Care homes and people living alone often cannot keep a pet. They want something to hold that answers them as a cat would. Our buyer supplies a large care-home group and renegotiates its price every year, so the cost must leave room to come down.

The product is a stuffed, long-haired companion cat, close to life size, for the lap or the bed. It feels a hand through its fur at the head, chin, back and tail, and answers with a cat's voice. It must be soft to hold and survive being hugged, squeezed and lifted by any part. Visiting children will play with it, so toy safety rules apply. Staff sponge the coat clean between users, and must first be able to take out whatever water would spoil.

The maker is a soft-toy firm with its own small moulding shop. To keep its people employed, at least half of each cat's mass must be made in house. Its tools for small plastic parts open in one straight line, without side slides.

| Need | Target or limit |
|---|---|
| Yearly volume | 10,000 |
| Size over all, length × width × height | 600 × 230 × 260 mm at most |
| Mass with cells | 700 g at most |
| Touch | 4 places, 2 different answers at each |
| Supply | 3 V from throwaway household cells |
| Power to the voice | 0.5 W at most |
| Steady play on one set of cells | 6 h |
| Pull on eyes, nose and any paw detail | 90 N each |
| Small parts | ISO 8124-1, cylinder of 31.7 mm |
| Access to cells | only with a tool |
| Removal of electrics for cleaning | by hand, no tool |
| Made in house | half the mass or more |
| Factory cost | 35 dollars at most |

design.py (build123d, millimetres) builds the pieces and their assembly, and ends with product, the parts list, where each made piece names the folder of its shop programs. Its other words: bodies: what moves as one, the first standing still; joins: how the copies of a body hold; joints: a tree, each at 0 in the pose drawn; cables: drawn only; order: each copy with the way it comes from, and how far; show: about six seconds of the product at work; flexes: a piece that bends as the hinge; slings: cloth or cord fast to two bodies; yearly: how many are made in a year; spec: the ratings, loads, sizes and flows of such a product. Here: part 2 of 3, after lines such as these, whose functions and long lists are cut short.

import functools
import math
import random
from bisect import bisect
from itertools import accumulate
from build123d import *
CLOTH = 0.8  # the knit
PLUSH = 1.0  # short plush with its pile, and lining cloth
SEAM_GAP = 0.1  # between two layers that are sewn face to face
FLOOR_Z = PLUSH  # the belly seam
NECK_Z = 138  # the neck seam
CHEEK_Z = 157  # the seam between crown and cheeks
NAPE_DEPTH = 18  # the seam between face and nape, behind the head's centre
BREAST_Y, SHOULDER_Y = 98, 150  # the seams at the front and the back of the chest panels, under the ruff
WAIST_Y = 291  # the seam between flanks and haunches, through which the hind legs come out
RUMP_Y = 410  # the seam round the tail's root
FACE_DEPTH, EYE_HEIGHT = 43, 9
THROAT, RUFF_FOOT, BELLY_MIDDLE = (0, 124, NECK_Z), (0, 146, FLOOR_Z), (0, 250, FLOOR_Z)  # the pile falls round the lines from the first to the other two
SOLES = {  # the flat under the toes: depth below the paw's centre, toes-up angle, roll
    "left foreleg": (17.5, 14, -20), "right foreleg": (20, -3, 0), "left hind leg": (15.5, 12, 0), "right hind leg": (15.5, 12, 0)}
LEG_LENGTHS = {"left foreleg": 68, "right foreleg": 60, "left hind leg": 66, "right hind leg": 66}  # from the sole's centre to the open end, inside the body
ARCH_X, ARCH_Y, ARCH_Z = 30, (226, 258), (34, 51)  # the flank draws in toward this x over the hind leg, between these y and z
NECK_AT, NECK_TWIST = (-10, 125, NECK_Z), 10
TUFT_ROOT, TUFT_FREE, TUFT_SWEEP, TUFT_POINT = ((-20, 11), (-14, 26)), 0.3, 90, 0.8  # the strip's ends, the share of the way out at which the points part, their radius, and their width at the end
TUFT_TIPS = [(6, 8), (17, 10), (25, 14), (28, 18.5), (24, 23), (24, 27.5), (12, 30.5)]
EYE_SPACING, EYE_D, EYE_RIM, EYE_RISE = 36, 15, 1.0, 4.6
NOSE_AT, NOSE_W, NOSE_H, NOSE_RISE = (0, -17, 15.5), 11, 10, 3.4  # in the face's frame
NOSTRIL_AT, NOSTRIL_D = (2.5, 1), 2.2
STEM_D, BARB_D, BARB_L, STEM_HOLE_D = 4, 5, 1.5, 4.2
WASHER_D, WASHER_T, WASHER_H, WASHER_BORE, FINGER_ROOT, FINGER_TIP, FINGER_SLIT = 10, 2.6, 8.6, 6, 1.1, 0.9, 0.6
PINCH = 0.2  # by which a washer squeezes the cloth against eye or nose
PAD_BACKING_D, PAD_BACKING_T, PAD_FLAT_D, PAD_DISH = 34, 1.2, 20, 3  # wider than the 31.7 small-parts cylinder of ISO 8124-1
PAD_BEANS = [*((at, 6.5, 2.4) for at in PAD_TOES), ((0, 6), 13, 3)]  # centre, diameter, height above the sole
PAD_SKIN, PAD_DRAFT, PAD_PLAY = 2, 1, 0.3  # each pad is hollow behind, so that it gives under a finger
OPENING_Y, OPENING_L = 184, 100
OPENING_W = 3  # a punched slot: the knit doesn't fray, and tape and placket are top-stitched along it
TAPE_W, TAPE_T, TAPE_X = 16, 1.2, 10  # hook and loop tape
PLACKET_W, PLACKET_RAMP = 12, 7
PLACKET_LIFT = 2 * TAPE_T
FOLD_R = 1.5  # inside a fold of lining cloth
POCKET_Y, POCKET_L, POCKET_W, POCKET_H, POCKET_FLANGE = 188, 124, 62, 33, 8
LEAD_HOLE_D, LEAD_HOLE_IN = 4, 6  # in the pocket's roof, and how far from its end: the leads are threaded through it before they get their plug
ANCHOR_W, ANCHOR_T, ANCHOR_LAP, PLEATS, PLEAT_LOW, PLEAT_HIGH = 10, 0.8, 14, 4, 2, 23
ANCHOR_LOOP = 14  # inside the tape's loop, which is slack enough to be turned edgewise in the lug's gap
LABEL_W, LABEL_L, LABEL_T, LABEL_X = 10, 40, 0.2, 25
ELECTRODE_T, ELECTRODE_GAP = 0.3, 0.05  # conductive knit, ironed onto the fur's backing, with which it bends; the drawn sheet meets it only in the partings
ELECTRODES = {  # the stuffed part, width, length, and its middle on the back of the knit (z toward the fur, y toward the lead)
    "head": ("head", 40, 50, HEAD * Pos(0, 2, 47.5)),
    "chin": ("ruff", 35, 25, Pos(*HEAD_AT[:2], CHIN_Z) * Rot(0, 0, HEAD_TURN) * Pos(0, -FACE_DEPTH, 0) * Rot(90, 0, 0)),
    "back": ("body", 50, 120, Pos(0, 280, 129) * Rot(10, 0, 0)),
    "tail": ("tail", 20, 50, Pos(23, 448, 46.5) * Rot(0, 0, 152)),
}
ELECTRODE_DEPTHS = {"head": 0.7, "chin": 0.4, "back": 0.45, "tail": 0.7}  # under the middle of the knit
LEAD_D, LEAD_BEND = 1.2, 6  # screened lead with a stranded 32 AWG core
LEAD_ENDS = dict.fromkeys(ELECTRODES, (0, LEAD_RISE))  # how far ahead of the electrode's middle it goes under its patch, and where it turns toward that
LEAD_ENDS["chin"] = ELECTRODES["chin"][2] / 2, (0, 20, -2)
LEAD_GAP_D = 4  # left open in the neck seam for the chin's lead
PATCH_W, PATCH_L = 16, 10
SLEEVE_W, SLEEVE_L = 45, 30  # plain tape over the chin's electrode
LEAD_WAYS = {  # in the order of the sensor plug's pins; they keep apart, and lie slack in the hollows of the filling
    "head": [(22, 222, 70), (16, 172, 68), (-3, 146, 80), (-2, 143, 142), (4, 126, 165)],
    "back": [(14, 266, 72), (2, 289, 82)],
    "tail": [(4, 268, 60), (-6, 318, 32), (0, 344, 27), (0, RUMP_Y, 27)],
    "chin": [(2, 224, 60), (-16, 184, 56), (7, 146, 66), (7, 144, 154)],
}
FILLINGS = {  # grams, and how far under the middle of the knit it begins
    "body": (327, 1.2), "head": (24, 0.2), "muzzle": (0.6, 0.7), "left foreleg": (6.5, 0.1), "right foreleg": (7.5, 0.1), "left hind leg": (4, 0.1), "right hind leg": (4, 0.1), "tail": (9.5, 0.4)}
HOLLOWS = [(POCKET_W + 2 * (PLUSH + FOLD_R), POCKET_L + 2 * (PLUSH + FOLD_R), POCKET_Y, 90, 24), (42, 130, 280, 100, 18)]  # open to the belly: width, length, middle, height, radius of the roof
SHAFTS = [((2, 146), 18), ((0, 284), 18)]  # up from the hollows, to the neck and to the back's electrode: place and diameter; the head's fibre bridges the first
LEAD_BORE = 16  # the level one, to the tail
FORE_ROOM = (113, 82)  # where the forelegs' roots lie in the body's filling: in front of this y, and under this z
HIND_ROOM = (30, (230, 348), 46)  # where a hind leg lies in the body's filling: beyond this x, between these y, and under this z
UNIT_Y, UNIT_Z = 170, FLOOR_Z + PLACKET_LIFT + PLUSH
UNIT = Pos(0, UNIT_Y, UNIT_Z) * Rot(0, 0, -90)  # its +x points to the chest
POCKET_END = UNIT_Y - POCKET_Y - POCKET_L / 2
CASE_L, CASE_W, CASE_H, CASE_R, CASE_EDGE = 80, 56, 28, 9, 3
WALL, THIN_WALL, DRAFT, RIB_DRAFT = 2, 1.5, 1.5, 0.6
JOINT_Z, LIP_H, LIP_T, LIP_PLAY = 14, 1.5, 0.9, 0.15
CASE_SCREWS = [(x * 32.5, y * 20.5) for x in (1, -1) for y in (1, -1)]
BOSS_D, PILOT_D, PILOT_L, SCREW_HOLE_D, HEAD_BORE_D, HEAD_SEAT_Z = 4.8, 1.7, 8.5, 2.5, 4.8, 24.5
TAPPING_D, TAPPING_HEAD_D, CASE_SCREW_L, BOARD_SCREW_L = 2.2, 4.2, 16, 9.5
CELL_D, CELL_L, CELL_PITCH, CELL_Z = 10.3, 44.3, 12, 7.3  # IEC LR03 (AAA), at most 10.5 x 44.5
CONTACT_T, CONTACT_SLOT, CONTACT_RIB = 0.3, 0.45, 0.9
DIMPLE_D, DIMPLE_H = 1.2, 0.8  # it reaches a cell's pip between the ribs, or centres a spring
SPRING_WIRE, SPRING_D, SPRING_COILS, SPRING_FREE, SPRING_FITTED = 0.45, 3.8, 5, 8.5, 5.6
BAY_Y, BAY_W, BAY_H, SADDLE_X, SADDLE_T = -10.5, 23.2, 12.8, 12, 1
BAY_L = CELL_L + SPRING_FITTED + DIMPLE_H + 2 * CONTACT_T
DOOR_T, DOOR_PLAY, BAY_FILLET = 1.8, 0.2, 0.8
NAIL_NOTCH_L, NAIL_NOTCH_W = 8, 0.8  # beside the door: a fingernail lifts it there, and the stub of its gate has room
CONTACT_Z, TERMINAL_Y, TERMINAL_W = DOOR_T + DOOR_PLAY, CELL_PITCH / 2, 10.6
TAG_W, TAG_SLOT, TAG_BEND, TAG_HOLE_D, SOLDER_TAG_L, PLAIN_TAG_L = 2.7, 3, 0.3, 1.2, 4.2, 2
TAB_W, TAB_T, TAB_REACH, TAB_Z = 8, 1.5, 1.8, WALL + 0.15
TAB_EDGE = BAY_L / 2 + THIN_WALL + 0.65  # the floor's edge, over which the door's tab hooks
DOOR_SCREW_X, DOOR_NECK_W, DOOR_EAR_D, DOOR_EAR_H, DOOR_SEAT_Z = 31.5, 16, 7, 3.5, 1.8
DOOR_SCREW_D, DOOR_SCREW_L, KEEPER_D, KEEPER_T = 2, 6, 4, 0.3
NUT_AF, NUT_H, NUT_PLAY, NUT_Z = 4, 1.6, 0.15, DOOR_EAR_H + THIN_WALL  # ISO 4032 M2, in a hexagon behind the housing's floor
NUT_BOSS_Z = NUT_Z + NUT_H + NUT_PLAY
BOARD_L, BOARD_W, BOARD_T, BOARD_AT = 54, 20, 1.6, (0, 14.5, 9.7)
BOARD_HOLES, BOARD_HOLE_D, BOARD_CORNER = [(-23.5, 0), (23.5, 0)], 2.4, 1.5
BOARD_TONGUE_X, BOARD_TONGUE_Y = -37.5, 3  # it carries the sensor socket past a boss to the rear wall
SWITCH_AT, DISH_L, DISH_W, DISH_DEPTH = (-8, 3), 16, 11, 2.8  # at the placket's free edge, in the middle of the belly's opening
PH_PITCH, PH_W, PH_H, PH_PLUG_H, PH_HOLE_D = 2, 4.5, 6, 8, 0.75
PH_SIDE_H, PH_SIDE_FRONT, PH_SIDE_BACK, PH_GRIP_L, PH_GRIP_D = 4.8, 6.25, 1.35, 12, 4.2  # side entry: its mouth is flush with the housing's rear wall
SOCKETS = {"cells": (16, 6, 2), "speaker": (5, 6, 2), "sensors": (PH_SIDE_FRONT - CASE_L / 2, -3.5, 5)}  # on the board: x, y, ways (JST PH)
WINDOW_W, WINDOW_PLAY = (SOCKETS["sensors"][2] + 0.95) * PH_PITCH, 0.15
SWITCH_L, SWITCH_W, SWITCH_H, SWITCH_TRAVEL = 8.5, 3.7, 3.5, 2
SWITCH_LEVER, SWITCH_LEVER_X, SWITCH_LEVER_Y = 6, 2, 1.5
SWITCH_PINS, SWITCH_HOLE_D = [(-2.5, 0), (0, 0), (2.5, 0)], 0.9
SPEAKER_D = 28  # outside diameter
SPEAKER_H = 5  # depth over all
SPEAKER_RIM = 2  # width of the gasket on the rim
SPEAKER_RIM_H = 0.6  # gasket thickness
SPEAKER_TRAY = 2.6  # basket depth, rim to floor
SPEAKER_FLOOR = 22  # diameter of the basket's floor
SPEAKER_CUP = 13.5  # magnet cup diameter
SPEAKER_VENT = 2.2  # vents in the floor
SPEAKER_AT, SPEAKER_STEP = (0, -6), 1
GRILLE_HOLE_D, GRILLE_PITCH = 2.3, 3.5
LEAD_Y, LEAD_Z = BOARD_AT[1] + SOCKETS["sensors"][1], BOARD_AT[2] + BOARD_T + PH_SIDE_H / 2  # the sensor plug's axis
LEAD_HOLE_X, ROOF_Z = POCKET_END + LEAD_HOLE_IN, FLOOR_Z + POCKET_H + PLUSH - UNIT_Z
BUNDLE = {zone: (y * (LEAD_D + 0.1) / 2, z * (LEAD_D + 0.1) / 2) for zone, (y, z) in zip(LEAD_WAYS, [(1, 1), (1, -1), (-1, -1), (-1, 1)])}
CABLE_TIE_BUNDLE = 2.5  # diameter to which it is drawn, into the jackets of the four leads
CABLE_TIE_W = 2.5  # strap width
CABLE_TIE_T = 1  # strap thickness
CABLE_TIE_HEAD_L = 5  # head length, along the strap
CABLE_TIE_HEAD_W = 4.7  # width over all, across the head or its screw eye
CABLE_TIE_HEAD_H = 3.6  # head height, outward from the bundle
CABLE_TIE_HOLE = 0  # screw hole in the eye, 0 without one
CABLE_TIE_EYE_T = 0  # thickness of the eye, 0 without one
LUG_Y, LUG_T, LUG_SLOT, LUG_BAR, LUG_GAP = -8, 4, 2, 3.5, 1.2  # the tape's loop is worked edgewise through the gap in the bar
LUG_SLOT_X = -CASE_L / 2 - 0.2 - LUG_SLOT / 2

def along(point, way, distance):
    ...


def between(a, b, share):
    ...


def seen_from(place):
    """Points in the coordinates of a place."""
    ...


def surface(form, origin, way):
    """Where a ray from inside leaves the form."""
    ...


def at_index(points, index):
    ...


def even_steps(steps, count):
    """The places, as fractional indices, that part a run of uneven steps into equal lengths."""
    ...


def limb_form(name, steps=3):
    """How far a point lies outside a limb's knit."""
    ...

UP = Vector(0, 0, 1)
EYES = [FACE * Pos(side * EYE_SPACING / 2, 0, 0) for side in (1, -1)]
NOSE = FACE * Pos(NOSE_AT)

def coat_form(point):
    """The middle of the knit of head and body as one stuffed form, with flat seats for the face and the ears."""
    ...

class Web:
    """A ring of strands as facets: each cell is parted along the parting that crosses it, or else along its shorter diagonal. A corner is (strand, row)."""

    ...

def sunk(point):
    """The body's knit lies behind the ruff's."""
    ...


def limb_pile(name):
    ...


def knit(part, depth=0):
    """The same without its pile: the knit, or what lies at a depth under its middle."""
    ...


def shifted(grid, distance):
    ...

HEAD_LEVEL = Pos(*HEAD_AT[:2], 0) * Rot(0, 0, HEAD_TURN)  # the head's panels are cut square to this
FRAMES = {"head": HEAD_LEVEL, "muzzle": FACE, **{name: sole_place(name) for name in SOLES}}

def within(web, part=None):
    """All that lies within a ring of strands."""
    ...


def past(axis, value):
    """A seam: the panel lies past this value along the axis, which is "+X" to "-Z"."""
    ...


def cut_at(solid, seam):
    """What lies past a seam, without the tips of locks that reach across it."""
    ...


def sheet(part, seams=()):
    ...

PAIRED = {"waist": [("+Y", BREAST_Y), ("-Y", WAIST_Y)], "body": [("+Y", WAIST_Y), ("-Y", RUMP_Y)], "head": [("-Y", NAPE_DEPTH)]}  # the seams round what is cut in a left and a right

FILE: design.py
# Each panel: its stuffed part, its fur, the way that it faces, and its seams.
PANELS = {
    **{f"{side} {name}": (part, fur, way + "X", (*PAIRED[part], (way + "X", 0), *seams)) for side, way in (("left", "+"), ("right", "-")) for name, part, fur, seams in (
        ("chest", "waist", "paw", [("-Y", SHOULDER_Y)]),
        ("flank", "waist", "body", [("+Y", SHOULDER_Y)]),
        ("haunch", "body", "body", []),
        ("crown", "head", "head", [("+Z", CHEEK_Z)]),
        ("cheek", "head", "head", [("-Z", CHEEK_Z)]))},
    "nape": ("head", "head", "+Y", (("+Y", NAPE_DEPTH),)),
    "ruff": ("ruff", "ruff", "-Z", ()),
    **{name: (name, "paw", "-Y", (("-Y", LEG_LENGTHS[name]), ("-Z", -PLUSH))) for name in SOLES},
    "tail": ("tail", "tail", "+Y", ()),
    "muzzle": ("muzzle", "plush", "+Z", ()),
    **{name: (name, "plush", "+Y", (("+Z", 0),)) for name in ("ear back", "ear lining")},
}


def punched(name):
    """The holes punched in a panel, as (place in the panel's frame, diameter)"""
    if name.endswith("crown"):
        return [(HEAD_LEVEL.inverse() * EYES[name == "right crown"], STEM_HOLE_D)]
    return [(Pos(NOSE_AT), STEM_HOLE_D)] if name == "muzzle" else []


def panel(name):
    """The fur of a stuffed part, from seam to seam."""
    part, _, _, seams = PANELS[name]
    with BuildPart() as fur:
        add(sheet(part, seams), clean=False)
        for place, d in punched(name):
            add(place * Solid.make_cylinder(d / 2, 6, Plane.XY.offset(-3)), mode=Mode.SUBTRACT, clean=False)
    return fur.part


def make_left_chest():
    return panel("left chest")


def make_right_chest():
    return panel("right chest")


def make_left_flank():
    return panel("left flank")


def make_right_flank():
    return panel("right flank")


def make_left_haunch():
    return panel("left haunch")


def make_right_haunch():
    return panel("right haunch")


def make_left_crown():
    return panel("left crown")


def make_right_crown():
    return panel("right crown")


def make_left_cheek():
    return panel("left cheek")


def make_right_cheek():
    return panel("right cheek")


def make_nape():
    return panel("nape")


def make_ruff():
    return panel("ruff")


def make_left_foreleg():
    return panel("left foreleg")


def make_right_foreleg():
    return panel("right foreleg")


def make_left_hind_leg():
    return panel("left hind leg")


def make_right_hind_leg():
    return panel("right hind leg")


def make_tail():
    return panel("tail")


def make_muzzle():
    return panel("muzzle")


def make_ear_back():
    return panel("ear back")


def make_ear_lining():
    return panel("ear lining")


# ---------------------------------------------------------------- flat and lining pieces
ON_FLOOR = (Align.CENTER, Align.CENTER, Align.MIN)
BELLY, POCKET = Pos(0, OPENING_Y, FLOOR_Z), Pos(0, POCKET_Y, FLOOR_Z)


def crossings(lines, y):
    """Where lines pass through the plane at this y."""
    return [between(a, b, (y - a[1]) / (b[1] - a[1])) for line in lines for a, b in zip(line, line[1:]) if (a[1] < y) != (b[1] < y)]


def belly_edge(part, start, end):
    """The belly seam on the cat's left and right, from front to back between two seams."""
    seam = [line[-1] for line in shifted(knit(part), CLOTH / 2)]
    seam = [*(p for p in seam if start + 2 < p[1] < end - 2), *(p for y in (start, end) for p in crossings([seam + seam[:1]], y))]
    turn = lambda p: math.atan2(abs(p[0]), BELLY_MIDDLE[1] - p[1]) if end > WAIST_Y else p[1]
    return [[p[:2] for p in sorted(seam, key=turn) if p[0] * side > 0] for side in (1, -1)]


def make_belly():
    """Its outer 6 mm are its allowance: the coat's own is turned under, lapped over them and top-stitched"""
    (left, right), rump = belly_edge("waist", BREAST_Y - PLUSH, WAIST_Y), belly_edge("body", WAIST_Y, RUMP_Y)
    with BuildPart() as belly:
        with BuildSketch():
            with BuildLine():
                for edge in (left, rump[0] + rump[1][::-1], right):
                    Spline(edge)
                for a, b in ((left[-1], rump[0][0]), (right[-1], rump[1][0]), (left[0], right[0])):
                    Line(a, b)
            make_face()
            with Locations((0, OPENING_Y)):
                SlotOverall(OPENING_L, OPENING_W, rotation=90, mode=Mode.SUBTRACT)
        extrude(amount=PLUSH, dir=UP)
    return belly.part


BREAST = Pos(0, BREAST_Y, 0) * Rot(90, 0, 0)


def armhole(leg, y):
    """The hole in a gusset at this y, round a leg."""
    return Face(Wire(Edge.make_spline([(x, z) for x, _, z in crossings(shifted(limb_pile(leg), CLOTH / 2 + SEAM_GAP)[::4], y)], periodic=True)))


def make_breast():
    """The gusset under the ruff. The forelegs are set into its armholes, and their allowance lies inside"""
    rings = [[*ring, ring[0]] for ring in zip(*knit("waist"))]
    edge = sorted(((x, z) for x, _, z in crossings(rings[::4], BREAST_Y)), key=lambda p: p[1])
    left, right = ([p for p in edge if p[0] * side > 20] for side in (1, -1))
    with BuildPart() as breast:
        with BuildSketch():
            with BuildLine():
                for side in (left, right):
                    Spline(side)
                for end in (0, -1):
                    Line(left[end], right[end])
            make_face()
            for leg in ("left foreleg", "right foreleg"):
                add(armhole(leg, BREAST_Y - PLUSH / 2), mode=Mode.SUBTRACT)
        extrude(amount=PLUSH, dir=UP)
    return breast.part


UNDER_JAW = Pos(0, 0, NECK_Z)


def make_throat_gusset():
    """The jaw stands out in front of the breast gusset, and this shuts the head there, behind the ruff"""
    seam = [tuple((HEAD_LEVEL * Pos(line[-1])).position) for line in knit("head", CLOTH / 2 + SEAM_GAP)]
    edge = [*(p for p in seam if p[1] < BREAST_Y - 2), *crossings([seam + seam[:1]], BREAST_Y)]
    edge = sorted((p[:2] for p in edge), key=lambda p: math.atan2(p[0], NECK_AT[1] - p[1]))
    with BuildPart() as throat:
        with BuildSketch():
            with BuildLine():
                Spline(edge)
                Line(edge[-1], edge[0])
            make_face()
            with Locations(HEAD_LEVEL * Pos(0, CLOTH + LEAD_D / 2 - FACE_DEPTH)):
                Circle(LEAD_GAP_D / 2, mode=Mode.SUBTRACT)
        extrude(amount=PLUSH, dir=UP)
    return throat.part


THIGHS = [Pos(0, WAIST_Y + PLUSH, 0) * Rot(90, 0, 0), Pos(0, WAIST_Y, 0) * Rot(0, 0, 180) * Rot(90, 0, 0)]


def make_inner_thigh():
    """The gusset between flank and haunch into which a hind leg is set. It is cut in pairs, face to face"""
    section = lambda grid: sorted(((x, z) for x, _, z in crossings([*grid, *zip(*grid)], WAIST_Y + PLUSH / 2) if x > 0 and z < ARCH_Z[1] + 3), key=lambda p: p[1])
    flank, haunch = ([at_index(edge, k) for k in even_steps([math.dist(a, b) + 1e-6 for a, b in zip(edge, edge[1:])], 8)] for edge in (section(knit("waist", 2)), section(knit("body", CLOTH / 2 + SEAM_GAP))))
    with BuildPart() as thigh:
        with BuildSketch():
            with BuildLine():
                for edge in (flank[:-1], haunch):
                    Spline(edge)
                for a, b in ((flank[0], haunch[0]), (flank[-2], haunch[-1])):
                    Line(a, b)
            make_face()
            add(armhole("left hind leg", WAIST_Y + PLUSH / 2), mode=Mode.SUBTRACT)
        extrude(amount=PLUSH, dir=UP)
    return thigh.part


def sole(leg):
    """It shuts the leg's sock, and the five pads stand through it."""
    seam = sheet(leg, PANELS[leg][3]).faces().filter_by(Plane.XY).sort_by(Axis.Z)[-1].outer_wire()
    with BuildPart() as cloth:
        with BuildSketch(Plane.XY.offset(-PLUSH)):
            with BuildLine():
                Spline([tuple(seam @ (k / 28))[:2] for k in range(28)], periodic=True)
            make_face()
            for at, d, _ in PAD_BEANS:
                with Locations(at):
                    Circle((d + PAD_PLAY) / 2, mode=Mode.SUBTRACT)
        extrude(amount=PLUSH, dir=UP)
    return cloth.part


def make_left_foreleg_sole():
    return sole("left foreleg")


def make_right_foreleg_sole():
    return sole("right foreleg")


def make_left_hind_leg_sole():
    return sole("left hind leg")


def make_right_hind_leg_sole():
    return sole("right hind leg")


def make_tape():
    with BuildPart() as tape:
        Box(TAPE_W, OPENING_L, TAPE_T, align=ON_FLOOR)
    return tape.part


def make_care_label():
    with BuildPart() as label:
        Box(LABEL_W, LABEL_L, LABEL_T, align=ON_FLOOR)
    return label.part


def folded(corners, thickness=PLUSH, radius=FOLD_R):
    """The edge of a cloth whose middle is folded along these corners."""
    with BuildSketch() as edge:
        with BuildLine():
            FilletPolyline(*corners, radius=radius + thickness / 2)
        trace(line_width=thickness)
    return edge.sketch


# Across the opening: on the belly, up a ramp, and over the tapes.
PLACKET_LINE = [(x, z + PLUSH / 2) for x, z in ((-PLACKET_RAMP - PLACKET_W, 0), (-PLACKET_RAMP, 0), (0, PLACKET_LIFT), (TAPE_X + TAPE_W / 2, PLACKET_LIFT))]


def make_placket():
    with BuildPart() as placket:
        with BuildSketch(Plane.XZ):
            add(folded(PLACKET_LINE))
        extrude(amount=OPENING_L / 2, both=True)
    return placket.part


POCKET_HOLE = Pos(LEAD_Y, POCKET_L / 2 - LEAD_HOLE_IN, POCKET_H + PLUSH)


def pocket_form(grow, flange=POCKET_FLANGE):
    """All that lies under the pocket and its flange, grown by a thickness."""
    with BuildPart() as form:
        Box(POCKET_W + 2 * grow, POCKET_L + 2 * grow, POCKET_H + grow, align=ON_FLOOR)
        fillet(form.edges() - form.edges().group_by(Axis.Z)[0], FOLD_R + grow)
        with BuildSketch(Plane.XY.offset(grow)):
            Rectangle(POCKET_W + 2 * flange, POCKET_L + 2 * flange)
        extrude(amount=-grow - POCKET_FLANGE)
        fillet(form.faces().filter_by_position(Axis.Z, grow - 0.01, grow + 0.01)[0].inner_wires()[0].edges(), FOLD_R + PLUSH - grow)
    return form.part


def make_pocket():
    """A cross of lining cloth, folded to a box with a mitred flange; the four seams at its corners are drawn shut"""
    with BuildPart() as pocket:
        add(pocket_form(PLUSH))
        add(pocket_form(0), mode=Mode.SUBTRACT)
        with Locations(POCKET_HOLE):
            Cylinder(LEAD_HOLE_D / 2, 8, mode=Mode.SUBTRACT)
    return pocket.part


def make_anchor_tape():
    """Webbing in the unit's frame: a sewn loop round the bar of the housing's lug, pleats, and an end that is box-stitched to the belly."""
    bar_x, bar_z, loop = LUG_SLOT_X - (LUG_SLOT + LUG_BAR) / 2, JOINT_Z - LUG_T / 2, (LUG_BAR + 0.2, ANCHOR_LOOP)
    start, belly_z = bar_x - loop[0] / 2 - ANCHOR_T / 2, FLOOR_Z - UNIT_Z + ANCHOR_T / 2
    pitch, heights = (POCKET_END + ANCHOR_LAP - start) / PLEATS, [bar_z, *[PLEAT_HIGH, PLEAT_LOW] * PLEATS][:PLEATS]
    pleats = [(start + pitch * (k + step), z) for k, z in enumerate(heights) for step in (0, 1)]
    with BuildPart() as tape:
        with BuildSketch(Plane.XZ.offset(-LUG_Y)):
            add(folded([*pleats, (POCKET_END + ANCHOR_LAP, belly_z), (POCKET_END, belly_z)], ANCHOR_T, ANCHOR_T))
            with Locations((bar_x, bar_z)):
                RectangleRounded(*(size + 2 * ANCHOR_T for size in loop), ANCHOR_T)
                Rectangle(*loop, mode=Mode.SUBTRACT)
        extrude(amount=ANCHOR_W / 2, both=True)
    return tape.part


def make_ear_tuft():
    """Its points sweep out from the strip, the lowest first."""
    count, tips = len(TUFT_TIPS), TUFT_TIPS
    partings = [between(between(*TUFT_ROOT, k / count), between(a, b, 0.5), TUFT_FREE * (1.3 if k % 2 else 0.8)) for k, (a, b) in enumerate(zip(tips, tips[1:]), 1)]
    roots = [TUFT_ROOT[0], *partings, TUFT_ROOT[1]]
    with BuildPart() as tuft:
        with BuildSketch():
            with BuildLine():
                Line(*TUFT_ROOT)
                for (x, y), *sides in zip(tips, roots, roots[1:]):
                    point = Line((x, y - TUFT_POINT / 2), (x, y + TUFT_POINT / 2))
                    for end, root in enumerate(sides):
                        RadiusArc(root, point @ end, TUFT_SWEEP)
            make_face()
        extrude(amount=CLOTH, dir=UP)
    return tuft.part


# ---------------------------------------------------------------- eyes, nose and pads
def stem(cloth):
    """A safety stem below z = 0: a plain neck through cloth and washer, then barbs"""
    neck = cloth - PINCH + WASHER_H
    with BuildPart() as barbed:
        with BuildSketch(Plane.XZ):
            barbs = [point for k in range(2) for point in ((BARB_D / 2, -neck - k * BARB_L), (BARB_D / 2, -neck - k * BARB_L - 0.3), (STEM_D / 2 - 0.1, -neck - (k + 1) * BARB_L))]
            Polygon((0, 0), (STEM_D / 2, 0), (STEM_D / 2, -neck), *barbs, (0, barbs[-1][1]), align=None)
        revolve(axis=Axis.Z)
    return barbed.part


def make_eye():
    with BuildPart() as eye:
        with BuildSketch(Plane.XZ):
            with BuildLine():
                cornea = EYE_D / 2 - 0.7  # the iris ring lies outside it
                Polyline((0, EYE_RIM + EYE_RISE), (0, 0), (EYE_D / 2, 0), (EYE_D / 2 - 0.05, EYE_RIM), (cornea, EYE_RIM))
                RadiusArc((cornea, EYE_RIM), (0, EYE_RIM + EYE_RISE), -(cornea**2 + EYE_RISE**2) / (2 * EYE_RISE))
            make_face()
        revolve(axis=Axis.Z)
        add(stem(CLOTH))
    return eye.part


def make_nose():
    with BuildPart() as nose:
        with BuildSketch():
            with BuildLine():
                half = [(0, NOSE_H / 2 - 0.4), (NOSE_W / 2 - 1.7, NOSE_H / 2 - 1), (NOSE_W / 2, 1.9), (NOSE_W / 2 - 1.5, -0.8), (2.3, -3.4), (0, -NOSE_H / 2 - 0.4)]
                Spline(*half, *[(-x, y) for x, y in half[-2:0:-1]], periodic=True)
            make_face()
        extrude(amount=NOSE_RISE + 1, dir=UP)
        with Locations((0, 0.8, NOSE_RISE - 10)):
            Sphere(10, rotation=(90, 0, 90), mode=Mode.INTERSECT)
        with Locations(*[(side * NOSTRIL_AT[0], NOSTRIL_AT[1], NOSE_RISE - 1.9) for side in (1, -1)]):
            Cone(NOSTRIL_D / 2 - 0.4, NOSTRIL_D / 2, 2, align=ON_FLOOR, mode=Mode.SUBTRACT)
        add(stem(PLUSH))
    return nose.part


def make_locking_washer():
    """It bears on z = 0; the four fingers of its slit cone spring over the barbs"""
    with BuildPart() as washer:
        with Locations((0, 0, -WASHER_H)):
            Cone(STEM_D / 2 + 0.05 + FINGER_TIP, WASHER_BORE / 2 + FINGER_ROOT, WASHER_H, align=ON_FLOOR)
        for plane in (Plane.XZ, Plane.YZ):
            with BuildSketch(plane):
                Polygon((FINGER_SLIT / 2, 0), (-FINGER_SLIT / 2, 0), (-FINGER_SLIT / 2 - 0.15, -WASHER_H), (FINGER_SLIT / 2 + 0.15, -WASHER_H), align=None)
            extrude(amount=WASHER_D / 2, both=True, mode=Mode.SUBTRACT)
        with Locations((0, 0, -WASHER_T)):
            Cylinder(WASHER_D / 2, WASHER_T, align=ON_FLOOR)
        with Locations((0, 0, -WASHER_H)):
            Cone(STEM_D / 2 + 0.05, WASHER_BORE / 2, WASHER_H, align=ON_FLOOR, mode=Mode.SUBTRACT)
    return washer.part


PAD_FACE_Z = -PLUSH - SEAM_GAP  # the sole's outside is z = 0
PAD_RIM_Z = PAD_FACE_Z - PAD_DISH - PAD_BACKING_T


def dish(top, bottom, grow=0):
    """All that lies behind a dished face of the backing, down to a flat bottom."""
    rim = PAD_BACKING_D / 2 + grow
    with BuildPart() as solid:
        with BuildSketch(Plane.XZ):
            Polygon(*dict.fromkeys([(0, top), (PAD_FLAT_D / 2, top), (rim, top - PAD_DISH), (rim, bottom), (0, bottom)]), align=None)
        revolve(axis=Axis.Z)
    return solid.part


def bean(at, d, height, inset=0):
    """One pad, or the hollow in it: a drafted stem through the cloth, and a dome."""
    r, top, shoulder = d / 2 - inset, height - inset, 0.4 - inset / 2
    with BuildPart() as solid:
        with BuildSketch(Plane.XZ):
            with BuildLine():
                Polyline((0, top), (0, PAD_RIM_Z), (r + (shoulder - PAD_RIM_Z) * math.tan(math.radians(PAD_DRAFT)), PAD_RIM_Z), (r, shoulder))
                RadiusArc((r, shoulder), (0, top), -(r**2 + (top - shoulder) ** 2) / (2 * (top - shoulder)))
            make_face()
        revolve(axis=Axis.Z)
    return solid.part.moved(Pos(at))


def pad_hollows():
    return [dish(PAD_FACE_Z - PAD_BACKING_T, PAD_RIM_Z), *(bean(*sizes, PAD_SKIN) for sizes in PAD_BEANS)]


def make_paw_pad():
    """Four toe pads and the main pad on one backing, toes toward -y."""
    with BuildPart() as pad:
        add(dish(PAD_FACE_Z, PAD_RIM_Z))
        add([bean(*sizes) for sizes in PAD_BEANS])
        add(pad_hollows(), mode=Mode.SUBTRACT)
    return pad.part


# ---------------------------------------------------------------- electrodes
@functools.cache
def backing(zone):
    """How far a point lies outside the knit over an electrode."""
    part = ELECTRODES[zone][0]
    if part == "tail":
        return limb_form("tail", 10)
    return lambda p: coat_form(p) + sunk(p) * (part == "body")


def under(zone, x, y):
    """A point on the back of the knit, in an electrode's frame."""
    place = ELECTRODES[zone][3]
    return seen_from(place)(surface(lambda p: backing(zone)(p) + ELECTRODE_DEPTHS[zone], tuple((place * Pos(x, y, -16)).position), tuple(Plane(place).z_dir)))


def lining(zone, width, length, ahead, depth):
    """A length of tape that follows the back of the knit, at a depth under it."""
    face = [[under(zone, width * (j / 8 - 0.5), ahead + length * (i / 10 - 0.5)) for i in range(11)] for j in range(9)]
    top, bottom = ([[along(p, (0, 0, -1), down) for p in line] for line in face] for down in (depth, depth + ELECTRODE_T))
    with BuildPart() as tape:
        add(within(Web(top + bottom[::-1])), clean=False)
    return tape.part


def electrode(zone):
    """It is ironed onto the fur's backing, and stitched round its edge."""
    return lining(zone, *ELECTRODES[zone][1:3], 0, ELECTRODE_GAP)


def lead_patch(zone):
    """It is sewn over the lead's bared core and the end of its jacket, which go on between the two layers and are not drawn there"""
    return lining(zone, PATCH_W, PATCH_L, LEAD_ENDS[zone][0] - PATCH_L / 2, ELECTRODE_T + 2 * ELECTRODE_GAP)


def make_head_electrode():
    return electrode("head")


def make_head_lead_patch():
    return lead_patch("head")


def make_chin_electrode():
    return electrode("chin")


def make_chin_lead_patch():
    return lead_patch("chin")


def make_chin_sleeve():
    """It keeps fingers off the electrode and its lead. Its edges are ironed down onto the ruff's knit and stitched, and are drawn level with its middle"""
    return lining("chin", SLEEVE_W, SLEEVE_L, LEAD_ENDS["chin"][0] - SLEEVE_L / 2, 2 * ELECTRODE_T + 3 * ELECTRODE_GAP)


def make_back_electrode():
    return electrode("back")


def make_back_lead_patch():
    return lead_patch("back")


def make_tail_electrode():
    return electrode("tail")


def make_tail_lead_patch():
    return lead_patch("tail")


def bent(corners, radius):
    with BuildLine(mode=Mode.PRIVATE) as route:
        FilletPolyline(*corners, radius=radius)
    return route.wire()


def in_bundle(zone, x, z, upright=False):
    """A sensor lead's place in the bundle of four, in the unit's frame."""
    across, over = BUNDLE[zone]
    return x + over * upright, LEAD_Y + across, z + over * (not upright)

@functools.cache
def lead_way(zone):
    """From the pocket's hole through the filling to the electrode's patch."""
    ahead, turn = LEAD_ENDS[zone]
    start = [UNIT * Pos(in_bundle(zone, LEAD_HOLE_X, ROOF_Z + rise, True)) for rise in (-4, 16)]
    end = [ELECTRODES[zone][3] * Pos(under(zone, 0, ahead)) * Pos(at) for at in (turn, (0, 0, -LEAD_D / 2))]
    return bent([*(p.position for p in start), *LEAD_WAYS[zone], *(p.position for p in end)], LEAD_BEND)


# ---------------------------------------------------------------- filling
def filling(part):
    """The room inside a stuffed part, less what lies in it. It presses the electrodes against the knit."""
    seams = {"body": [("+Y", BREAST_Y + SEAM_GAP), ("-Y", RUMP_Y)], **{leg: [("-Y", LEG_LENGTHS[leg]), ("-Z", PAD_RIM_Z)] for leg in SOLES}}
    grid, taken = knit("waist" if part == "body" else part, FILLINGS[part][1]), rooms(part)
    with BuildPart() as fibre:
        add(functools.reduce(cut_at, [past(*seam) for seam in seams.get(part, [])], within(Web([[*line[:-2:2], line[-1]] for line in grid[:: round(len(grid) / 32)]]))), clean=False)
        for room in taken:
            add(room, mode=Mode.SUBTRACT, clean=False)
    return max(fibre.solids(), key=lambda solid: len(solid.faces()))


def pocket_room():
    """All that is open to the belly: the hollows, in which the pocket and the leads lie, their shafts, and the seat of the pocket's flange."""
    with BuildPart() as room:
        for wide, long, y, high, radius in HOLLOWS:
            with BuildPart() as hollow:
                with Locations((0, y, -30)):
                    Box(wide, long, 30 + high, align=ON_FLOOR)
                fillet(hollow.edges().group_by(Axis.Z)[-1], radius)
        for at, d in SHAFTS:
            with Locations(at):
                Cylinder(d / 2, NECK_Z + 30, align=ON_FLOOR)
        with Locations((0, POCKET_Y, -30)):
            Box(POCKET_W + 2 * (POCKET_FLANGE + SEAM_GAP), POCKET_L + 2 * (POCKET_FLANGE + SEAM_GAP), 30 + FLOOR_Z + PLUSH + SEAM_GAP, align=ON_FLOOR)
    return room.part


def lead_bore():
    """Back from the rear hollow to the tail."""
    x, y, z = LEAD_WAYS["tail"][-1]
    return Solid.make_cylinder(LEAD_BORE / 2, 90, Plane((x, y - 70, z), z_dir=(0, 1, 0)))


def rooms(part):
    """What the filling closes round, in its own frame."""
    def behind(place):
        return [FRAMES[part].inverse() * place * Pos(0, 0, -6) * Cylinder(WASHER_D / 2 + 0.3, 15)]

    x, (front, back), z = HIND_ROOM
    return {
        "head": lambda: [*behind(EYES[0]), *behind(EYES[1]), HEAD_LEVEL.inverse() * UNDER_JAW * Pos(0, BREAST_Y) * Box(200, 100, 2 * PLUSH, align=(Align.CENTER, Align.MAX, Align.CENTER))],
        "muzzle": lambda: behind(NOSE),
        "body": lambda: [pocket_room(), lead_bore(), Pos(0, FORE_ROOM[0], 0) * Box(200, 40, 2 * FORE_ROOM[1], align=(Align.CENTER, Align.MAX, Align.CENTER)),
                         *(Pos(side * (x + 40), (front + back) / 2, 0) * Box(80, back - front, 2 * z) for side in (1, -1))],
    }.get(part, list)()


def make_body_filling():
    return filling("body")


def make_head_filling():
    return filling("head")


def make_muzzle_filling():
    return filling("muzzle")


def make_left_foreleg_filling():
    return filling("left foreleg")


def make_right_foreleg_filling():
    return filling("right foreleg")


def make_left_hind_leg_filling():
    return filling("left hind leg")


def make_right_hind_leg_filling():
    return filling("right hind leg")


def make_tail_filling():
    return filling("tail")


# ---------------------------------------------------------------- sound unit: housing
def half_case(height, inset):
    """Half of the housing's outside, or of the room in it, from its rim on z = JOINT_Z to a height above or below."""
    with BuildPart() as half:
        with BuildSketch():
            RectangleRounded(CASE_L - 2 * inset, CASE_W - 2 * inset, CASE_R - inset)
        extrude(amount=height - math.copysign(inset, height), taper=DRAFT)
        fillet(half.edges().group_by(Axis.Z)[-1 if height > 0 else 0], CASE_EDGE - inset)
    return half.part.moved(Pos(0, 0, JOINT_Z))


def block(at, length, width, low, high, radius=0.0):
    """A drafted block that has its sizes at high, and widens toward low."""
    grow = 2 * (high - low) * math.tan(math.radians(RIB_DRAFT))
    with BuildPart() as drafted:
        with BuildSketch(Plane.XY.offset(low)):
            with Locations(at):
                RectangleRounded(length + grow, width + grow, radius + grow / 2) if radius else Rectangle(length + grow, width + grow)
        extrude(amount=high - low, taper=RIB_DRAFT)
    return drafted.part


def peg(at, d, root, tip):
    """A drafted boss or cored hole that is d across at its tip."""
    return Solid.make_cone(d / 2 + abs(tip - root) * math.tan(math.radians(RIB_DRAFT)), d / 2, abs(tip - root), Plane((*at, root), z_dir=(0, 0, tip - root)))


def on_board(at):
    return BOARD_AT[0] + at[0], BOARD_AT[1] + at[1]


def door_neck(grow, height):
    """The wedge from the cell door to its ear."""
    half = [(BAY_L / 2 - 1, DOOR_NECK_W / 2 + grow), (DOOR_SCREW_X, DOOR_EAR_D / 2 - 0.3 + grow)]
    with BuildPart() as neck:
        with BuildSketch():
            Polygon(*[(x, BAY_Y - y) for x, y in half], *[(x, BAY_Y + y) for x, y in half[::-1]], align=None)
        extrude(amount=height)
    return neck.part


def base_room():
    """The room in the lower housing, over the cell bay, the door screw's pocket and the switch's dish."""
    with BuildPart() as room:
        add(half_case(-JOINT_Z, WALL))
        add(block((0, BAY_Y), BAY_L + 2 * THIN_WALL, BAY_W + 2 * THIN_WALL, 0, BAY_H + THIN_WALL, THIN_WALL), mode=Mode.SUBTRACT)
        fillet(room.faces().sort_by(Axis.Z)[0].inner_wires()[0].edges(), BAY_FILLET)
        add(block((DOOR_SCREW_X + 1, BAY_Y), 12, DOOR_EAR_D + 2 * (DOOR_PLAY + THIN_WALL), 0, DOOR_EAR_H + THIN_WALL), mode=Mode.SUBTRACT)
        add(door_neck(DOOR_PLAY + 1.4 * THIN_WALL, DOOR_T + 0.1 + THIN_WALL), mode=Mode.SUBTRACT)
        add(block(on_board(SWITCH_AT), DISH_L + 2 * THIN_WALL, DISH_W + 2 * THIN_WALL, 0, DISH_DEPTH + THIN_WALL, 3), mode=Mode.SUBTRACT)
    return room.part


def base_pockets():
    """All that is sunk into the lower housing from below."""
    ear_w, top = DOOR_EAR_D + 2 * DOOR_PLAY, BAY_H + THIN_WALL
    with BuildPart() as bay:  # rounded along the cells, and square at the ends, where the contacts lie flat
        add(block((0, BAY_Y), BAY_L, BAY_W, 0, BAY_H))
        fillet(bay.faces().sort_by(Axis.Z)[-1].edges().filter_by(Axis.X), BAY_FILLET)
    return [
        bay.part,
        block((0, BAY_Y - BAY_W / 2), NAIL_NOTCH_L, 2 * NAIL_NOTCH_W, 0, DOOR_T - 0.3),
        block((-TAB_EDGE + 1.5, BAY_Y), 3, TAB_W + 2 * DOOR_PLAY, 0, TAB_Z + TAB_T + DOOR_PLAY),
        door_neck(1.4 * DOOR_PLAY, DOOR_T + 0.1),
        peg((DOOR_SCREW_X, BAY_Y), ear_w, 0, DOOR_EAR_H),
        peg((DOOR_SCREW_X, BAY_Y), DOOR_SCREW_D + 0.3, DOOR_EAR_H, NUT_Z),
        *(Pos(side * (BAY_L - CONTACT_SLOT) / 2, BAY_Y + y, BAY_H - 1) * Box(CONTACT_SLOT, TAG_SLOT, top - BAY_H + 1, align=ON_FLOOR) for side, y in ((1, TERMINAL_Y), (1, -TERMINAL_Y), (-1, 0))),
        block(on_board(SWITCH_AT), DISH_L, DISH_W, 0, DISH_DEPTH, 1.5),
        Pos(*on_board(SWITCH_AT), 0) * Box(SWITCH_LEVER_X + SWITCH_TRAVEL + 1, SWITCH_LEVER_Y + 1, DISH_DEPTH + THIN_WALL, align=ON_FLOOR),
    ]


def window(side):
    """The notch for the sensor socket, in the rear wall of the lower housing (-1) or the upper one (1)."""
    far, near = LEAD_Z + side * (PH_SIDE_H / 2 + WINDOW_PLAY), JOINT_Z - side * LIP_H
    notch = block((-CASE_L / 2, LEAD_Y), 6, WINDOW_W + 2 * WINDOW_PLAY, *sorted((far, near)))
    return notch if side > 0 else notch.mirror(Plane.XY.offset((far + near) / 2))


def make_lower_housing():
    pockets = base_pockets()
    with BuildPart() as base:
        add(half_case(-JOINT_Z, 0))
        add(base_room(), mode=Mode.SUBTRACT)
        add(block((0, BAY_Y), BAY_L + 2 * THIN_WALL, BAY_W + 2 * THIN_WALL, BAY_H, BAY_H + THIN_WALL, THIN_WALL))
        with BuildSketch(Plane.XY.offset(JOINT_Z)):  # the lip that locates the upper housing
            RectangleRounded(CASE_L - 2 * (WALL - LIP_T), CASE_W - 2 * (WALL - LIP_T), CASE_R - WALL + LIP_T)
            RectangleRounded(CASE_L - 2 * WALL, CASE_W - 2 * WALL, CASE_R - WALL, mode=Mode.SUBTRACT)
        extrude(amount=LIP_H)
        with BuildSketch(Plane.XY.offset(JOINT_Z)):  # the lug for the anchor tape
            with Locations((LUG_SLOT_X - LUG_SLOT / 2 - LUG_BAR, LUG_Y)):
                RectangleRounded(LUG_BAR + LUG_SLOT + 1.8, ANCHOR_W + 1 + 2 * LUG_BAR, 1, align=(Align.MIN, Align.CENTER))
        extrude(amount=-LUG_T, taper=RIB_DRAFT)
        add(block((LUG_SLOT_X, LUG_Y), LUG_SLOT, ANCHOR_W + 1, JOINT_Z - LUG_T, JOINT_Z), mode=Mode.SUBTRACT)
        add(block((LUG_SLOT_X - LUG_BAR, LUG_Y), 2 * LUG_BAR, LUG_GAP, JOINT_Z - LUG_T, JOINT_Z), mode=Mode.SUBTRACT)
        add(window(-1), mode=Mode.SUBTRACT)
        for at, top in [*((at, JOINT_Z + LIP_H) for at in CASE_SCREWS), *((on_board(at), BOARD_AT[2]) for at in BOARD_HOLES)]:
            add(peg(at, BOSS_D, WALL, top))
            add(peg(at, PILOT_D, top, top - PILOT_L), mode=Mode.SUBTRACT)
            with Locations((*at, top - 0.3)):
                Cone(PILOT_D / 2, TAPPING_D / 2 + 0.1, 0.6, mode=Mode.SUBTRACT)
        add(block((DOOR_SCREW_X - 1, BAY_Y), 9, NUT_AF + 2 * THIN_WALL, DOOR_EAR_H, NUT_BOSS_Z, 1.5))  # the door nut's boss
        with BuildSketch(Plane.XY.offset(NUT_Z)):
            with Locations((DOOR_SCREW_X, BAY_Y)):
                RegularPolygon((NUT_AF + NUT_PLAY) / 2, 6, major_radius=False)
        extrude(amount=NUT_BOSS_Z - NUT_Z, taper=-DRAFT, mode=Mode.SUBTRACT)
        add(pockets, mode=Mode.SUBTRACT)
        rib_x = BAY_L / 2 - CONTACT_SLOT - CONTACT_RIB / 2 - 0.1
        ribs = [((end * rib_x, BAY_Y + side * BAY_W / 2), CONTACT_RIB, 2.4) for end in (1, -1) for side in (1, -1)]
        ribs += [((rib_x, BAY_Y), CONTACT_RIB, 3.2), ((BAY_L / 2 - 0.3, BAY_Y), 1.4, 0.9)]
        for at, length, width in [*ribs, ((0, BAY_Y), 2 * SADDLE_X, SADDLE_T)]:  # ribs that keep the contacts, and one between the cells that backs the door
            add(block(at, length, width, CONTACT_Z, BAY_H + 0.1).mirror(Plane.XY.offset((CONTACT_Z + BAY_H + 0.1) / 2)))
        for x in (-SADDLE_X, SADDLE_X):  # saddles for the cells
            with BuildSketch(Plane.YZ.offset(x)):
                with Locations((BAY_Y, BAY_H - 1.4)):
                    Rectangle(BAY_W + 1, 3)
                with Locations(*[(BAY_Y + side * CELL_PITCH / 2, CELL_Z) for side in (1, -1)]):
                    Circle(CELL_D / 2 + 0.15, mode=Mode.SUBTRACT)
            extrude(amount=SADDLE_T / 2, both=True)
    return base.part


def lid_room():
    """The room in the upper housing, with the rebate for the lip and the notch for the sensor socket."""
    with BuildPart() as room:
        add(half_case(CASE_H - JOINT_Z, WALL))
        with BuildSketch(Plane.XY.offset(JOINT_Z)):
            skirt = WALL - LIP_T - LIP_PLAY
            RectangleRounded(CASE_L - 2 * skirt, CASE_W - 2 * skirt, CASE_R - skirt)
        extrude(amount=LIP_H + 0.2)
        add(window(1).split(Plane.XY.offset(JOINT_Z), Keep.TOP))
    return room.part


def lid_pockets():
    """The screws' counterbores."""
    return [peg(at, HEAD_BORE_D, CASE_H, HEAD_SEAT_Z) for at in CASE_SCREWS]


def make_upper_housing():
    ceiling = CASE_H - WALL
    with BuildPart() as lid:
        add(half_case(CASE_H - JOINT_Z, 0))
        add(lid_room(), mode=Mode.SUBTRACT)
        for at in CASE_SCREWS:
            add(peg(at, HEAD_BORE_D + 2.4, ceiling, HEAD_SEAT_Z - THIN_WALL))
            add(peg(at, BOSS_D, HEAD_SEAT_Z, JOINT_Z + LIP_H))
            add(peg(at, SCREW_HOLE_D, JOINT_Z + LIP_H, HEAD_SEAT_Z), mode=Mode.SUBTRACT)
        add(lid_pockets(), mode=Mode.SUBTRACT)
        add(peg((DOOR_SCREW_X, BAY_Y), BOSS_D, ceiling, NUT_BOSS_Z + NUT_PLAY))  # a hollow post keeps the door's nut in its hexagon
        add(peg((DOOR_SCREW_X, BAY_Y), SCREW_HOLE_D, NUT_BOSS_Z + NUT_PLAY, ceiling), mode=Mode.SUBTRACT)
        with BuildSketch(Plane.XZ, mode=Mode.PRIVATE) as seat:  # the speaker's seat, with a lead-in
            r, rim = SPEAKER_D / 2 + 0.15, ceiling - SPEAKER_STEP
            Polygon((r - SPEAKER_RIM, ceiling), (r - SPEAKER_RIM, rim), (r, rim), (r, rim - 1.4), (r + 0.3, rim - 1.8), (r + 1.2, rim - 1.8), (r + 1.25, ceiling), align=None)
        with Locations(SPEAKER_AT):
            add(revolve(seat.sketch, Axis.Z, mode=Mode.PRIVATE))
        with BuildSketch(Plane.XY.offset(ceiling)):  # the grille
            with Locations(SPEAKER_AT):
                Circle(GRILLE_HOLE_D / 2)
                for ring in (1, 2, 3):
                    with PolarLocations(ring * GRILLE_PITCH, 6 * ring):
                        Circle(GRILLE_HOLE_D / 2)
        extrude(amount=WALL, mode=Mode.SUBTRACT)
    return lid.part


def make_cell_door():
    """In the unit's frame: a tab at -x, and a sunk ear for its screw at +x."""
    with BuildPart() as door:
        with BuildSketch():
            with Locations((0, BAY_Y)):
                RectangleRounded(BAY_L - DOOR_PLAY, BAY_W - DOOR_PLAY, 0.6)
        extrude(amount=DOOR_T)
        add(door_neck(0, DOOR_T))
        with BuildSketch(Plane.XZ.offset(-BAY_Y)):
            step, tip = -TAB_EDGE + DOOR_PLAY, -TAB_EDGE - TAB_REACH
            Polygon((-BAY_L / 2 + 1, 0), (-BAY_L / 2 + 1, DOOR_T), (-BAY_L / 2 - 0.2, DOOR_T), (-BAY_L / 2 - 0.3, TAB_Z + TAB_T), (tip, TAB_Z + TAB_T - 0.15), (tip, TAB_Z), (step, TAB_Z), (step, 0), align=None)
        extrude(amount=TAB_W / 2, both=True)
        add(peg((DOOR_SCREW_X, BAY_Y), DOOR_EAR_D, 0, DOOR_EAR_H))
        add(peg((DOOR_SCREW_X, BAY_Y), HEAD_BORE_D - 0.3, 0, DOOR_SEAT_Z), mode=Mode.SUBTRACT)
        with Locations((DOOR_SCREW_X, BAY_Y, DOOR_EAR_H)):
            CounterBoreHole(1.1, KEEPER_D / 2 + 0.2, KEEPER_T)
    return door.part


# ---------------------------------------------------------------- sound unit: contacts and board
TAG_ROOT = BAY_H + THIN_WALL - CONTACT_Z  # a contact's tag is bent outward here, over the bay's wall
TAG_ARC = math.pi / 2 * (TAG_BEND + CONTACT_T / 2)
TAG_HOLE_Y = TAG_ROOT + TAG_ARC + SOLDER_TAG_L - 1.4
DIMPLE_Y = CELL_Z - CONTACT_Z
DIMPLES = {"terminal": [0], "bridge": [-TERMINAL_Y, TERMINAL_Y]}


def contact_outline(kind):
    """A contact in the flat, x across the bay and y up it: corners with their radii."""
    half, high = DIMPLES[kind][-1] + TERMINAL_W / 2, BAY_H - CONTACT_Z
    side = [(half, 0, 0.5), (half, high, 0.5), (TAG_W / 2, high, 0), (TAG_W / 2, TAG_ROOT + TAG_ARC + (SOLDER_TAG_L if kind == "terminal" else PLAIN_TAG_L), 0.5)]
    if kind == "bridge":  # notched for the door's tab
        side = [(TAB_W / 2 + 0.4, TAB_Z + TAB_T + 0.4 - CONTACT_Z, 0.5), (TAB_W / 2 + 0.4, 0, 0.5), *side]
    return side + [(-x, y, r) for x, y, r in side[::-1]]


def contact_blank(kind):
    corners = contact_outline(kind)
    with BuildPart() as plate:
        with BuildSketch() as outline:
            Polygon(*[(x, y) for x, y, _ in corners], align=None)
            fillet([v for v in outline.vertices() if any(r and math.dist((v.X, v.Y), (x, y)) < 0.01 for x, y, r in corners)], 0.5)
            if kind == "terminal":
                with Locations((0, TAG_HOLE_Y)):
                    Circle(TAG_HOLE_D / 2, mode=Mode.SUBTRACT)
        extrude(amount=CONTACT_T)
        for z, mode in ((CONTACT_T, Mode.ADD), (0, Mode.SUBTRACT)):
            with Locations(*[(x, DIMPLE_Y, z) for x in DIMPLES[kind]]):
                Cone(DIMPLE_D / 2 + DIMPLE_H, DIMPLE_D / 2, DIMPLE_H, align=ON_FLOOR, mode=mode)
    return plate.part


TAG_BENT = Pos(0, TAG_ROOT, -TAG_BEND) * Rot(-90, 0, 0) * Pos(0, -TAG_ROOT - TAG_ARC, TAG_BEND)  # from the flat tag to the bent one


def contact(kind):
    """As fitted: its tag has passed through the bay's roof and is bent over."""
    blank, root = contact_blank(kind), Plane((0, TAG_ROOT, CONTACT_T / 2), x_dir=(1, 0, 0), z_dir=(0, 1, 0))
    with BuildPart() as fitted:
        add(blank.split(root, Keep.BOTTOM))
        with BuildSketch(root):
            Rectangle(TAG_W, CONTACT_T)
        revolve(axis=Axis((0, TAG_ROOT, -TAG_BEND), (-1, 0, 0)), revolution_arc=90)
        add(blank.split(root.offset(TAG_ARC), Keep.TOP).moved(TAG_BENT))
    return fitted.part


def make_terminal_contact():
    return contact("terminal")


def make_bridge_contact():
    return contact("bridge")


def make_cell_spring():
    with BuildPart() as spring:
        Cylinder(SPRING_D / 2, SPRING_FITTED, align=ON_FLOOR)
        Cylinder(SPRING_D / 2 - SPRING_WIRE, SPRING_FITTED, align=ON_FLOOR, mode=Mode.SUBTRACT)
    return spring.part


def socket_pins(ways):
    return [(k - (ways - 1) / 2) * PH_PITCH for k in range(ways)]


def on_socket(name):
    """A socket's place on the board; the sensors' one faces the rear wall."""
    return Pos(SOCKETS[name][:2]) * Rot(0, 0, -90 * (name == "sensors"))


def make_board():
    with BuildPart() as board:
        with BuildSketch():
            x, y = BOARD_L / 2, BOARD_W / 2
            outline = Polygon((x, -y), (x, y), (-x, y), (-x, BOARD_TONGUE_Y), (BOARD_TONGUE_X, BOARD_TONGUE_Y), (BOARD_TONGUE_X, -y), align=None)
            fillet(outline.vertices(), BOARD_CORNER)
            for holes, d in ((BOARD_HOLES, BOARD_HOLE_D), ([(SWITCH_AT[0] + x, SWITCH_AT[1]) for x, _ in SWITCH_PINS], SWITCH_HOLE_D),
                             ([on_socket(name) * Pos(pin, 0) for name, (*_, ways) in SOCKETS.items() for pin in socket_pins(ways)], PH_HOLE_D)):
                with Locations(*holes):
                    Circle(d / 2, mode=Mode.SUBTRACT)
        extrude(amount=BOARD_T)
    return board.part


# ---------------------------------------------------------------- bought parts
def socket(ways):
    """JST PH top-entry header, 2 mm pitch; the window in its wall keys the plug."""
    with BuildPart() as header:
        with Locations((0, -0.55, 0)):
            Box((ways + 0.95) * PH_PITCH, PH_W, PH_H, align=ON_FLOOR)
        with Locations((0, -0.55, 1.5)):
            Box((ways + 0.95) * PH_PITCH - 1, PH_W - 1, PH_H, align=ON_FLOOR, mode=Mode.SUBTRACT)
        with Locations((0, 1.5, 1.5)):
            Box(1.1, 1, PH_H, align=ON_FLOOR, mode=Mode.SUBTRACT)
        with Locations(*[(x, 0, -3.4) for x in socket_pins(ways)]):
            Box(0.5, 0.5, 3.5, align=ON_FLOOR)
    return header.part


def plug(ways):
    """JST PHR housing with its crimps, as it sits in its header."""
    with BuildPart() as housing:
        with Locations((0, -0.55, 1.5)):
            Box((ways + 0.95) * PH_PITCH - 1, PH_W - 1, PH_H - 1.5, align=ON_FLOOR)
        with Locations((0, -0.55, PH_H)):
            Box((ways + 0.9) * PH_PITCH, PH_W - 0.2, PH_PLUG_H - PH_H, align=ON_FLOOR)
        with Locations((0, 1.35, 2)):
            Box(0.9, 0.5, PH_H - 2, align=ON_FLOOR)
    return housing.part


def make_sensor_socket():
    """JST PH side-entry header, with its mouth toward -y; the slot in its roof keys the plug."""
    with BuildPart() as header:
        with BuildSketch(Plane.XZ.offset(PH_SIDE_FRONT)):
            Rectangle(WINDOW_W, PH_SIDE_H, align=(Align.CENTER, Align.MIN))
        extrude(amount=-PH_SIDE_FRONT - PH_SIDE_BACK)
        with BuildSketch(Plane((0, -PH_SIDE_FRONT, PH_SIDE_H / 2), x_dir=(1, 0, 0), z_dir=(0, -1, 0))):
            Rectangle(WINDOW_W - 1, PH_W - 1)
            Rectangle(3.1, PH_SIDE_H, align=(Align.CENTER, Align.MIN))
        extrude(amount=1.5 - PH_H, mode=Mode.SUBTRACT)
        with Locations(*[(x, 0, -3.4) for x in socket_pins(SOCKETS["sensors"][2])]):
            Box(0.5, 0.5, 3.5, align=ON_FLOOR)
    return header.part


def make_sensor_plug():
    """JST PHR housing as it sits in the side-entry header. A shrunk sleeve is its grip; under it the four screens meet in the fifth crimp."""
    mouth, flange = Plane((0, -PH_SIDE_FRONT, PH_SIDE_H / 2), x_dir=(1, 0, 0), z_dir=(0, -1, 0)), PH_PLUG_H - PH_H
    with BuildPart() as housing:
        with BuildSketch(mouth):
            Rectangle(WINDOW_W - 1, PH_W - 1)
            Rectangle(2.9, PH_W / 2, align=(Align.CENTER, Align.MIN))
        extrude(amount=1.5 - PH_H)
        with BuildSketch(mouth):
            Rectangle(WINDOW_W - 0.1, PH_W)
        extrude(amount=flange)
        for reach, width in ((flange, WINDOW_W - 1), (PH_GRIP_L, PH_GRIP_D)):
            with BuildSketch(mouth.offset(reach)):
                RectangleRounded(width, PH_GRIP_D, 1.5)
        loft()
    return housing.part


def make_door_nut():
    with BuildPart() as nut:
        with BuildSketch():
            RegularPolygon(NUT_AF / 2, 6, major_radius=False)
            Circle(DOOR_SCREW_D / 2, mode=Mode.SUBTRACT)
        extrude(amount=NUT_H)
    return nut.part


def make_cell():
    with BuildPart() as cell:
        Cylinder(CELL_D / 2, CELL_L - 1.2, align=ON_FLOOR)
        chamfer(cell.edges().filter_by(GeomType.CIRCLE), 0.4)
        Cylinder(1.85, CELL_L, align=ON_FLOOR)
    return cell.part


def screw(d, length, head_d, head_h, point):
    """A pan head screw with a cross recess; it bears on z = 0."""
    with BuildPart() as pan:
        with BuildSketch(Plane.XZ):
            with BuildLine():
                Polyline((0.3 * head_d, head_h), (0, head_h), (0, -length), (max(d / 2 - point, 0.2), -length), (d / 2, point - length), (d / 2, 0), (head_d / 2, 0), (head_d / 2, 0.5 * head_h))
                RadiusArc((head_d / 2, 0.5 * head_h), (0.3 * head_d, head_h), -0.6 * head_d)
            make_face()
        revolve(axis=Axis.Z)
        with BuildSketch(Plane.XY.offset(head_h)):
            Rectangle(d, 0.5)
            Rectangle(0.5, d)
        extrude(amount=-0.6 * head_h, mode=Mode.SUBTRACT)
    return pan.part


def ring(outside, bore, height):
    """A plain ring below z = 0."""
    with BuildPart() as plain:
        with BuildSketch():
            Circle(outside / 2)
            Circle(bore / 2, mode=Mode.SUBTRACT)
        extrude(amount=-height)
    return plain.part


def make_cable_tie_tie():
    r = CABLE_TIE_BUNDLE / 2
    with BuildPart() as tie:
        with Locations((-r - CABLE_TIE_T / 2, 0, -r - CABLE_TIE_HEAD_H / 2)):
            Box(CABLE_TIE_HEAD_L, CABLE_TIE_HEAD_W, CABLE_TIE_HEAD_H)
            fillet(tie.edges().filter_by(Axis.Z), CABLE_TIE_HEAD_L / 5)
            fillet(tie.faces().sort_by(Axis.Z)[0].edges(), CABLE_TIE_T / 3)
            Box(CABLE_TIE_T * 2, CABLE_TIE_W + 0.6, CABLE_TIE_HEAD_H, mode=Mode.SUBTRACT)  # the slot for the tail
            Box(CABLE_TIE_T, CABLE_TIE_W, CABLE_TIE_HEAD_H)  # the tail, cut flush
        with BuildSketch(Plane.XZ):  # the strap leaves the head sideways and comes back down into it
            Circle(r + CABLE_TIE_T)
            with Locations((-(r + CABLE_TIE_T) / 2, -(r + CABLE_TIE_T) / 2)):
                Rectangle(r + CABLE_TIE_T, r + CABLE_TIE_T)
            Circle(r, mode=Mode.SUBTRACT)
            with Locations((-r / 2, -r / 2)):
                Rectangle(r, r, mode=Mode.SUBTRACT)
        extrude(amount=CABLE_TIE_W / 2, both=True)
        if CABLE_TIE_HOLE:  # the screw eye below the head, its back flush with the head's side, so that the tail runs along the wall
            with BuildSketch(Plane((-r - CABLE_TIE_T / 2 - CABLE_TIE_HEAD_L / 2, 0, -r - CABLE_TIE_HEAD_H - CABLE_TIE_HOLE), (0, 1, 0), (1, 0, 0))):
                Circle(CABLE_TIE_HOLE)
                with Locations((0, CABLE_TIE_HOLE / 2 + 0.5)):
                    Rectangle(1.4 * CABLE_TIE_HOLE, CABLE_TIE_HOLE + 1)
                Circle(CABLE_TIE_HOLE / 2, mode=Mode.SUBTRACT)
            extrude(amount=CABLE_TIE_EYE_T)
    return tie.part


def make_switch_body():
    with BuildPart() as body:
        Box(SWITCH_L - 0.4, SWITCH_W - 0.4, SWITCH_H, align=ON_FLOOR)
        with Locations((0, 0, 0.8)):
            Box(SWITCH_L, SWITCH_W, SWITCH_H - 0.8, align=ON_FLOOR)  # the steel frame folded round it
        with Locations((0, 0, SWITCH_H)):
            Box(SWITCH_LEVER_X + SWITCH_TRAVEL + 0.2, SWITCH_LEVER_Y + 0.2, 2, mode=Mode.SUBTRACT)
        with Locations(*[(x, y, -1.2) for x, y in SWITCH_PINS]):
            Box(0.6, 0.4, 4)
    return body.part


def make_switch_lever():
    with BuildPart() as lever:  # drawn at off
        with Locations((-SWITCH_TRAVEL / 2, 0, SWITCH_H - 0.95)):
            Box(SWITCH_LEVER_X, SWITCH_LEVER_Y, SWITCH_LEVER + 0.95, align=ON_FLOOR)
    return lever.part


def make_speaker_basket():
    a, b, g = SPEAKER_D / 2 - SPEAKER_RIM - 0.8, SPEAKER_FLOOR / 2, -SPEAKER_RIM_H
    with BuildPart() as basket:
        with BuildSketch(Plane.XZ):  # 0.5 mm sheet, pressed to a tray with a flat rim
            with BuildLine():
                Polyline((0, -SPEAKER_TRAY), (b, -SPEAKER_TRAY), (a, g), (SPEAKER_D / 2, g), (SPEAKER_D / 2, g - 0.5), (a + 0.5, g - 0.5), (b + 0.4, -SPEAKER_TRAY - 0.5), (0, -SPEAKER_TRAY - 0.5), close=True)
            make_face()
        revolve(axis=Axis.Z)
        with PolarLocations((SPEAKER_CUP + SPEAKER_FLOOR) / 4, 6):
            Cylinder(SPEAKER_VENT / 2, 100, mode=Mode.SUBTRACT)
        with Locations((0, 0, -SPEAKER_H)):
            Cylinder(SPEAKER_CUP / 2, SPEAKER_H - SPEAKER_TRAY, align=(Align.CENTER, Align.CENTER, Align.MIN))  # the magnet in its cup
        fillet(basket.edges().group_by(Axis.Z)[0], 0.5)
    return basket.part


def make_speaker_cone():
    a, g, c = SPEAKER_D / 2 - SPEAKER_RIM, -SPEAKER_RIM_H, SPEAKER_CUP * 0.36
    roll, low = 0.07 * SPEAKER_D, -SPEAKER_TRAY + 0.6
    with BuildPart() as cone:
        with BuildSketch(Plane.XZ):  # rim, roll, cone and dome: one curve drawn twice, 0.25 mm apart
            with BuildLine():
                for up in (0, 0.25):
                    Line((a - 0.02, g + up), (a - 0.8, g + up))
                    ThreePointArc((a - 0.8, g + up), (a - 0.8 - roll / 2, g + up + 0.1 * roll), (a - 0.8 - roll, g + up))
                    Line((a - 0.8 - roll, g + up), (c, low + up))
                    ThreePointArc((c, low + up), (c / 2, low + up + 0.19 * c), (0, low + up + 0.25 * c))
                Line((a - 0.02, g), (a - 0.02, g + 0.25))
                Line((0, low + 0.25 * c), (0, low + 0.25 * c + 0.25))
            make_face()
        revolve(axis=Axis.Z)
    return cone.part
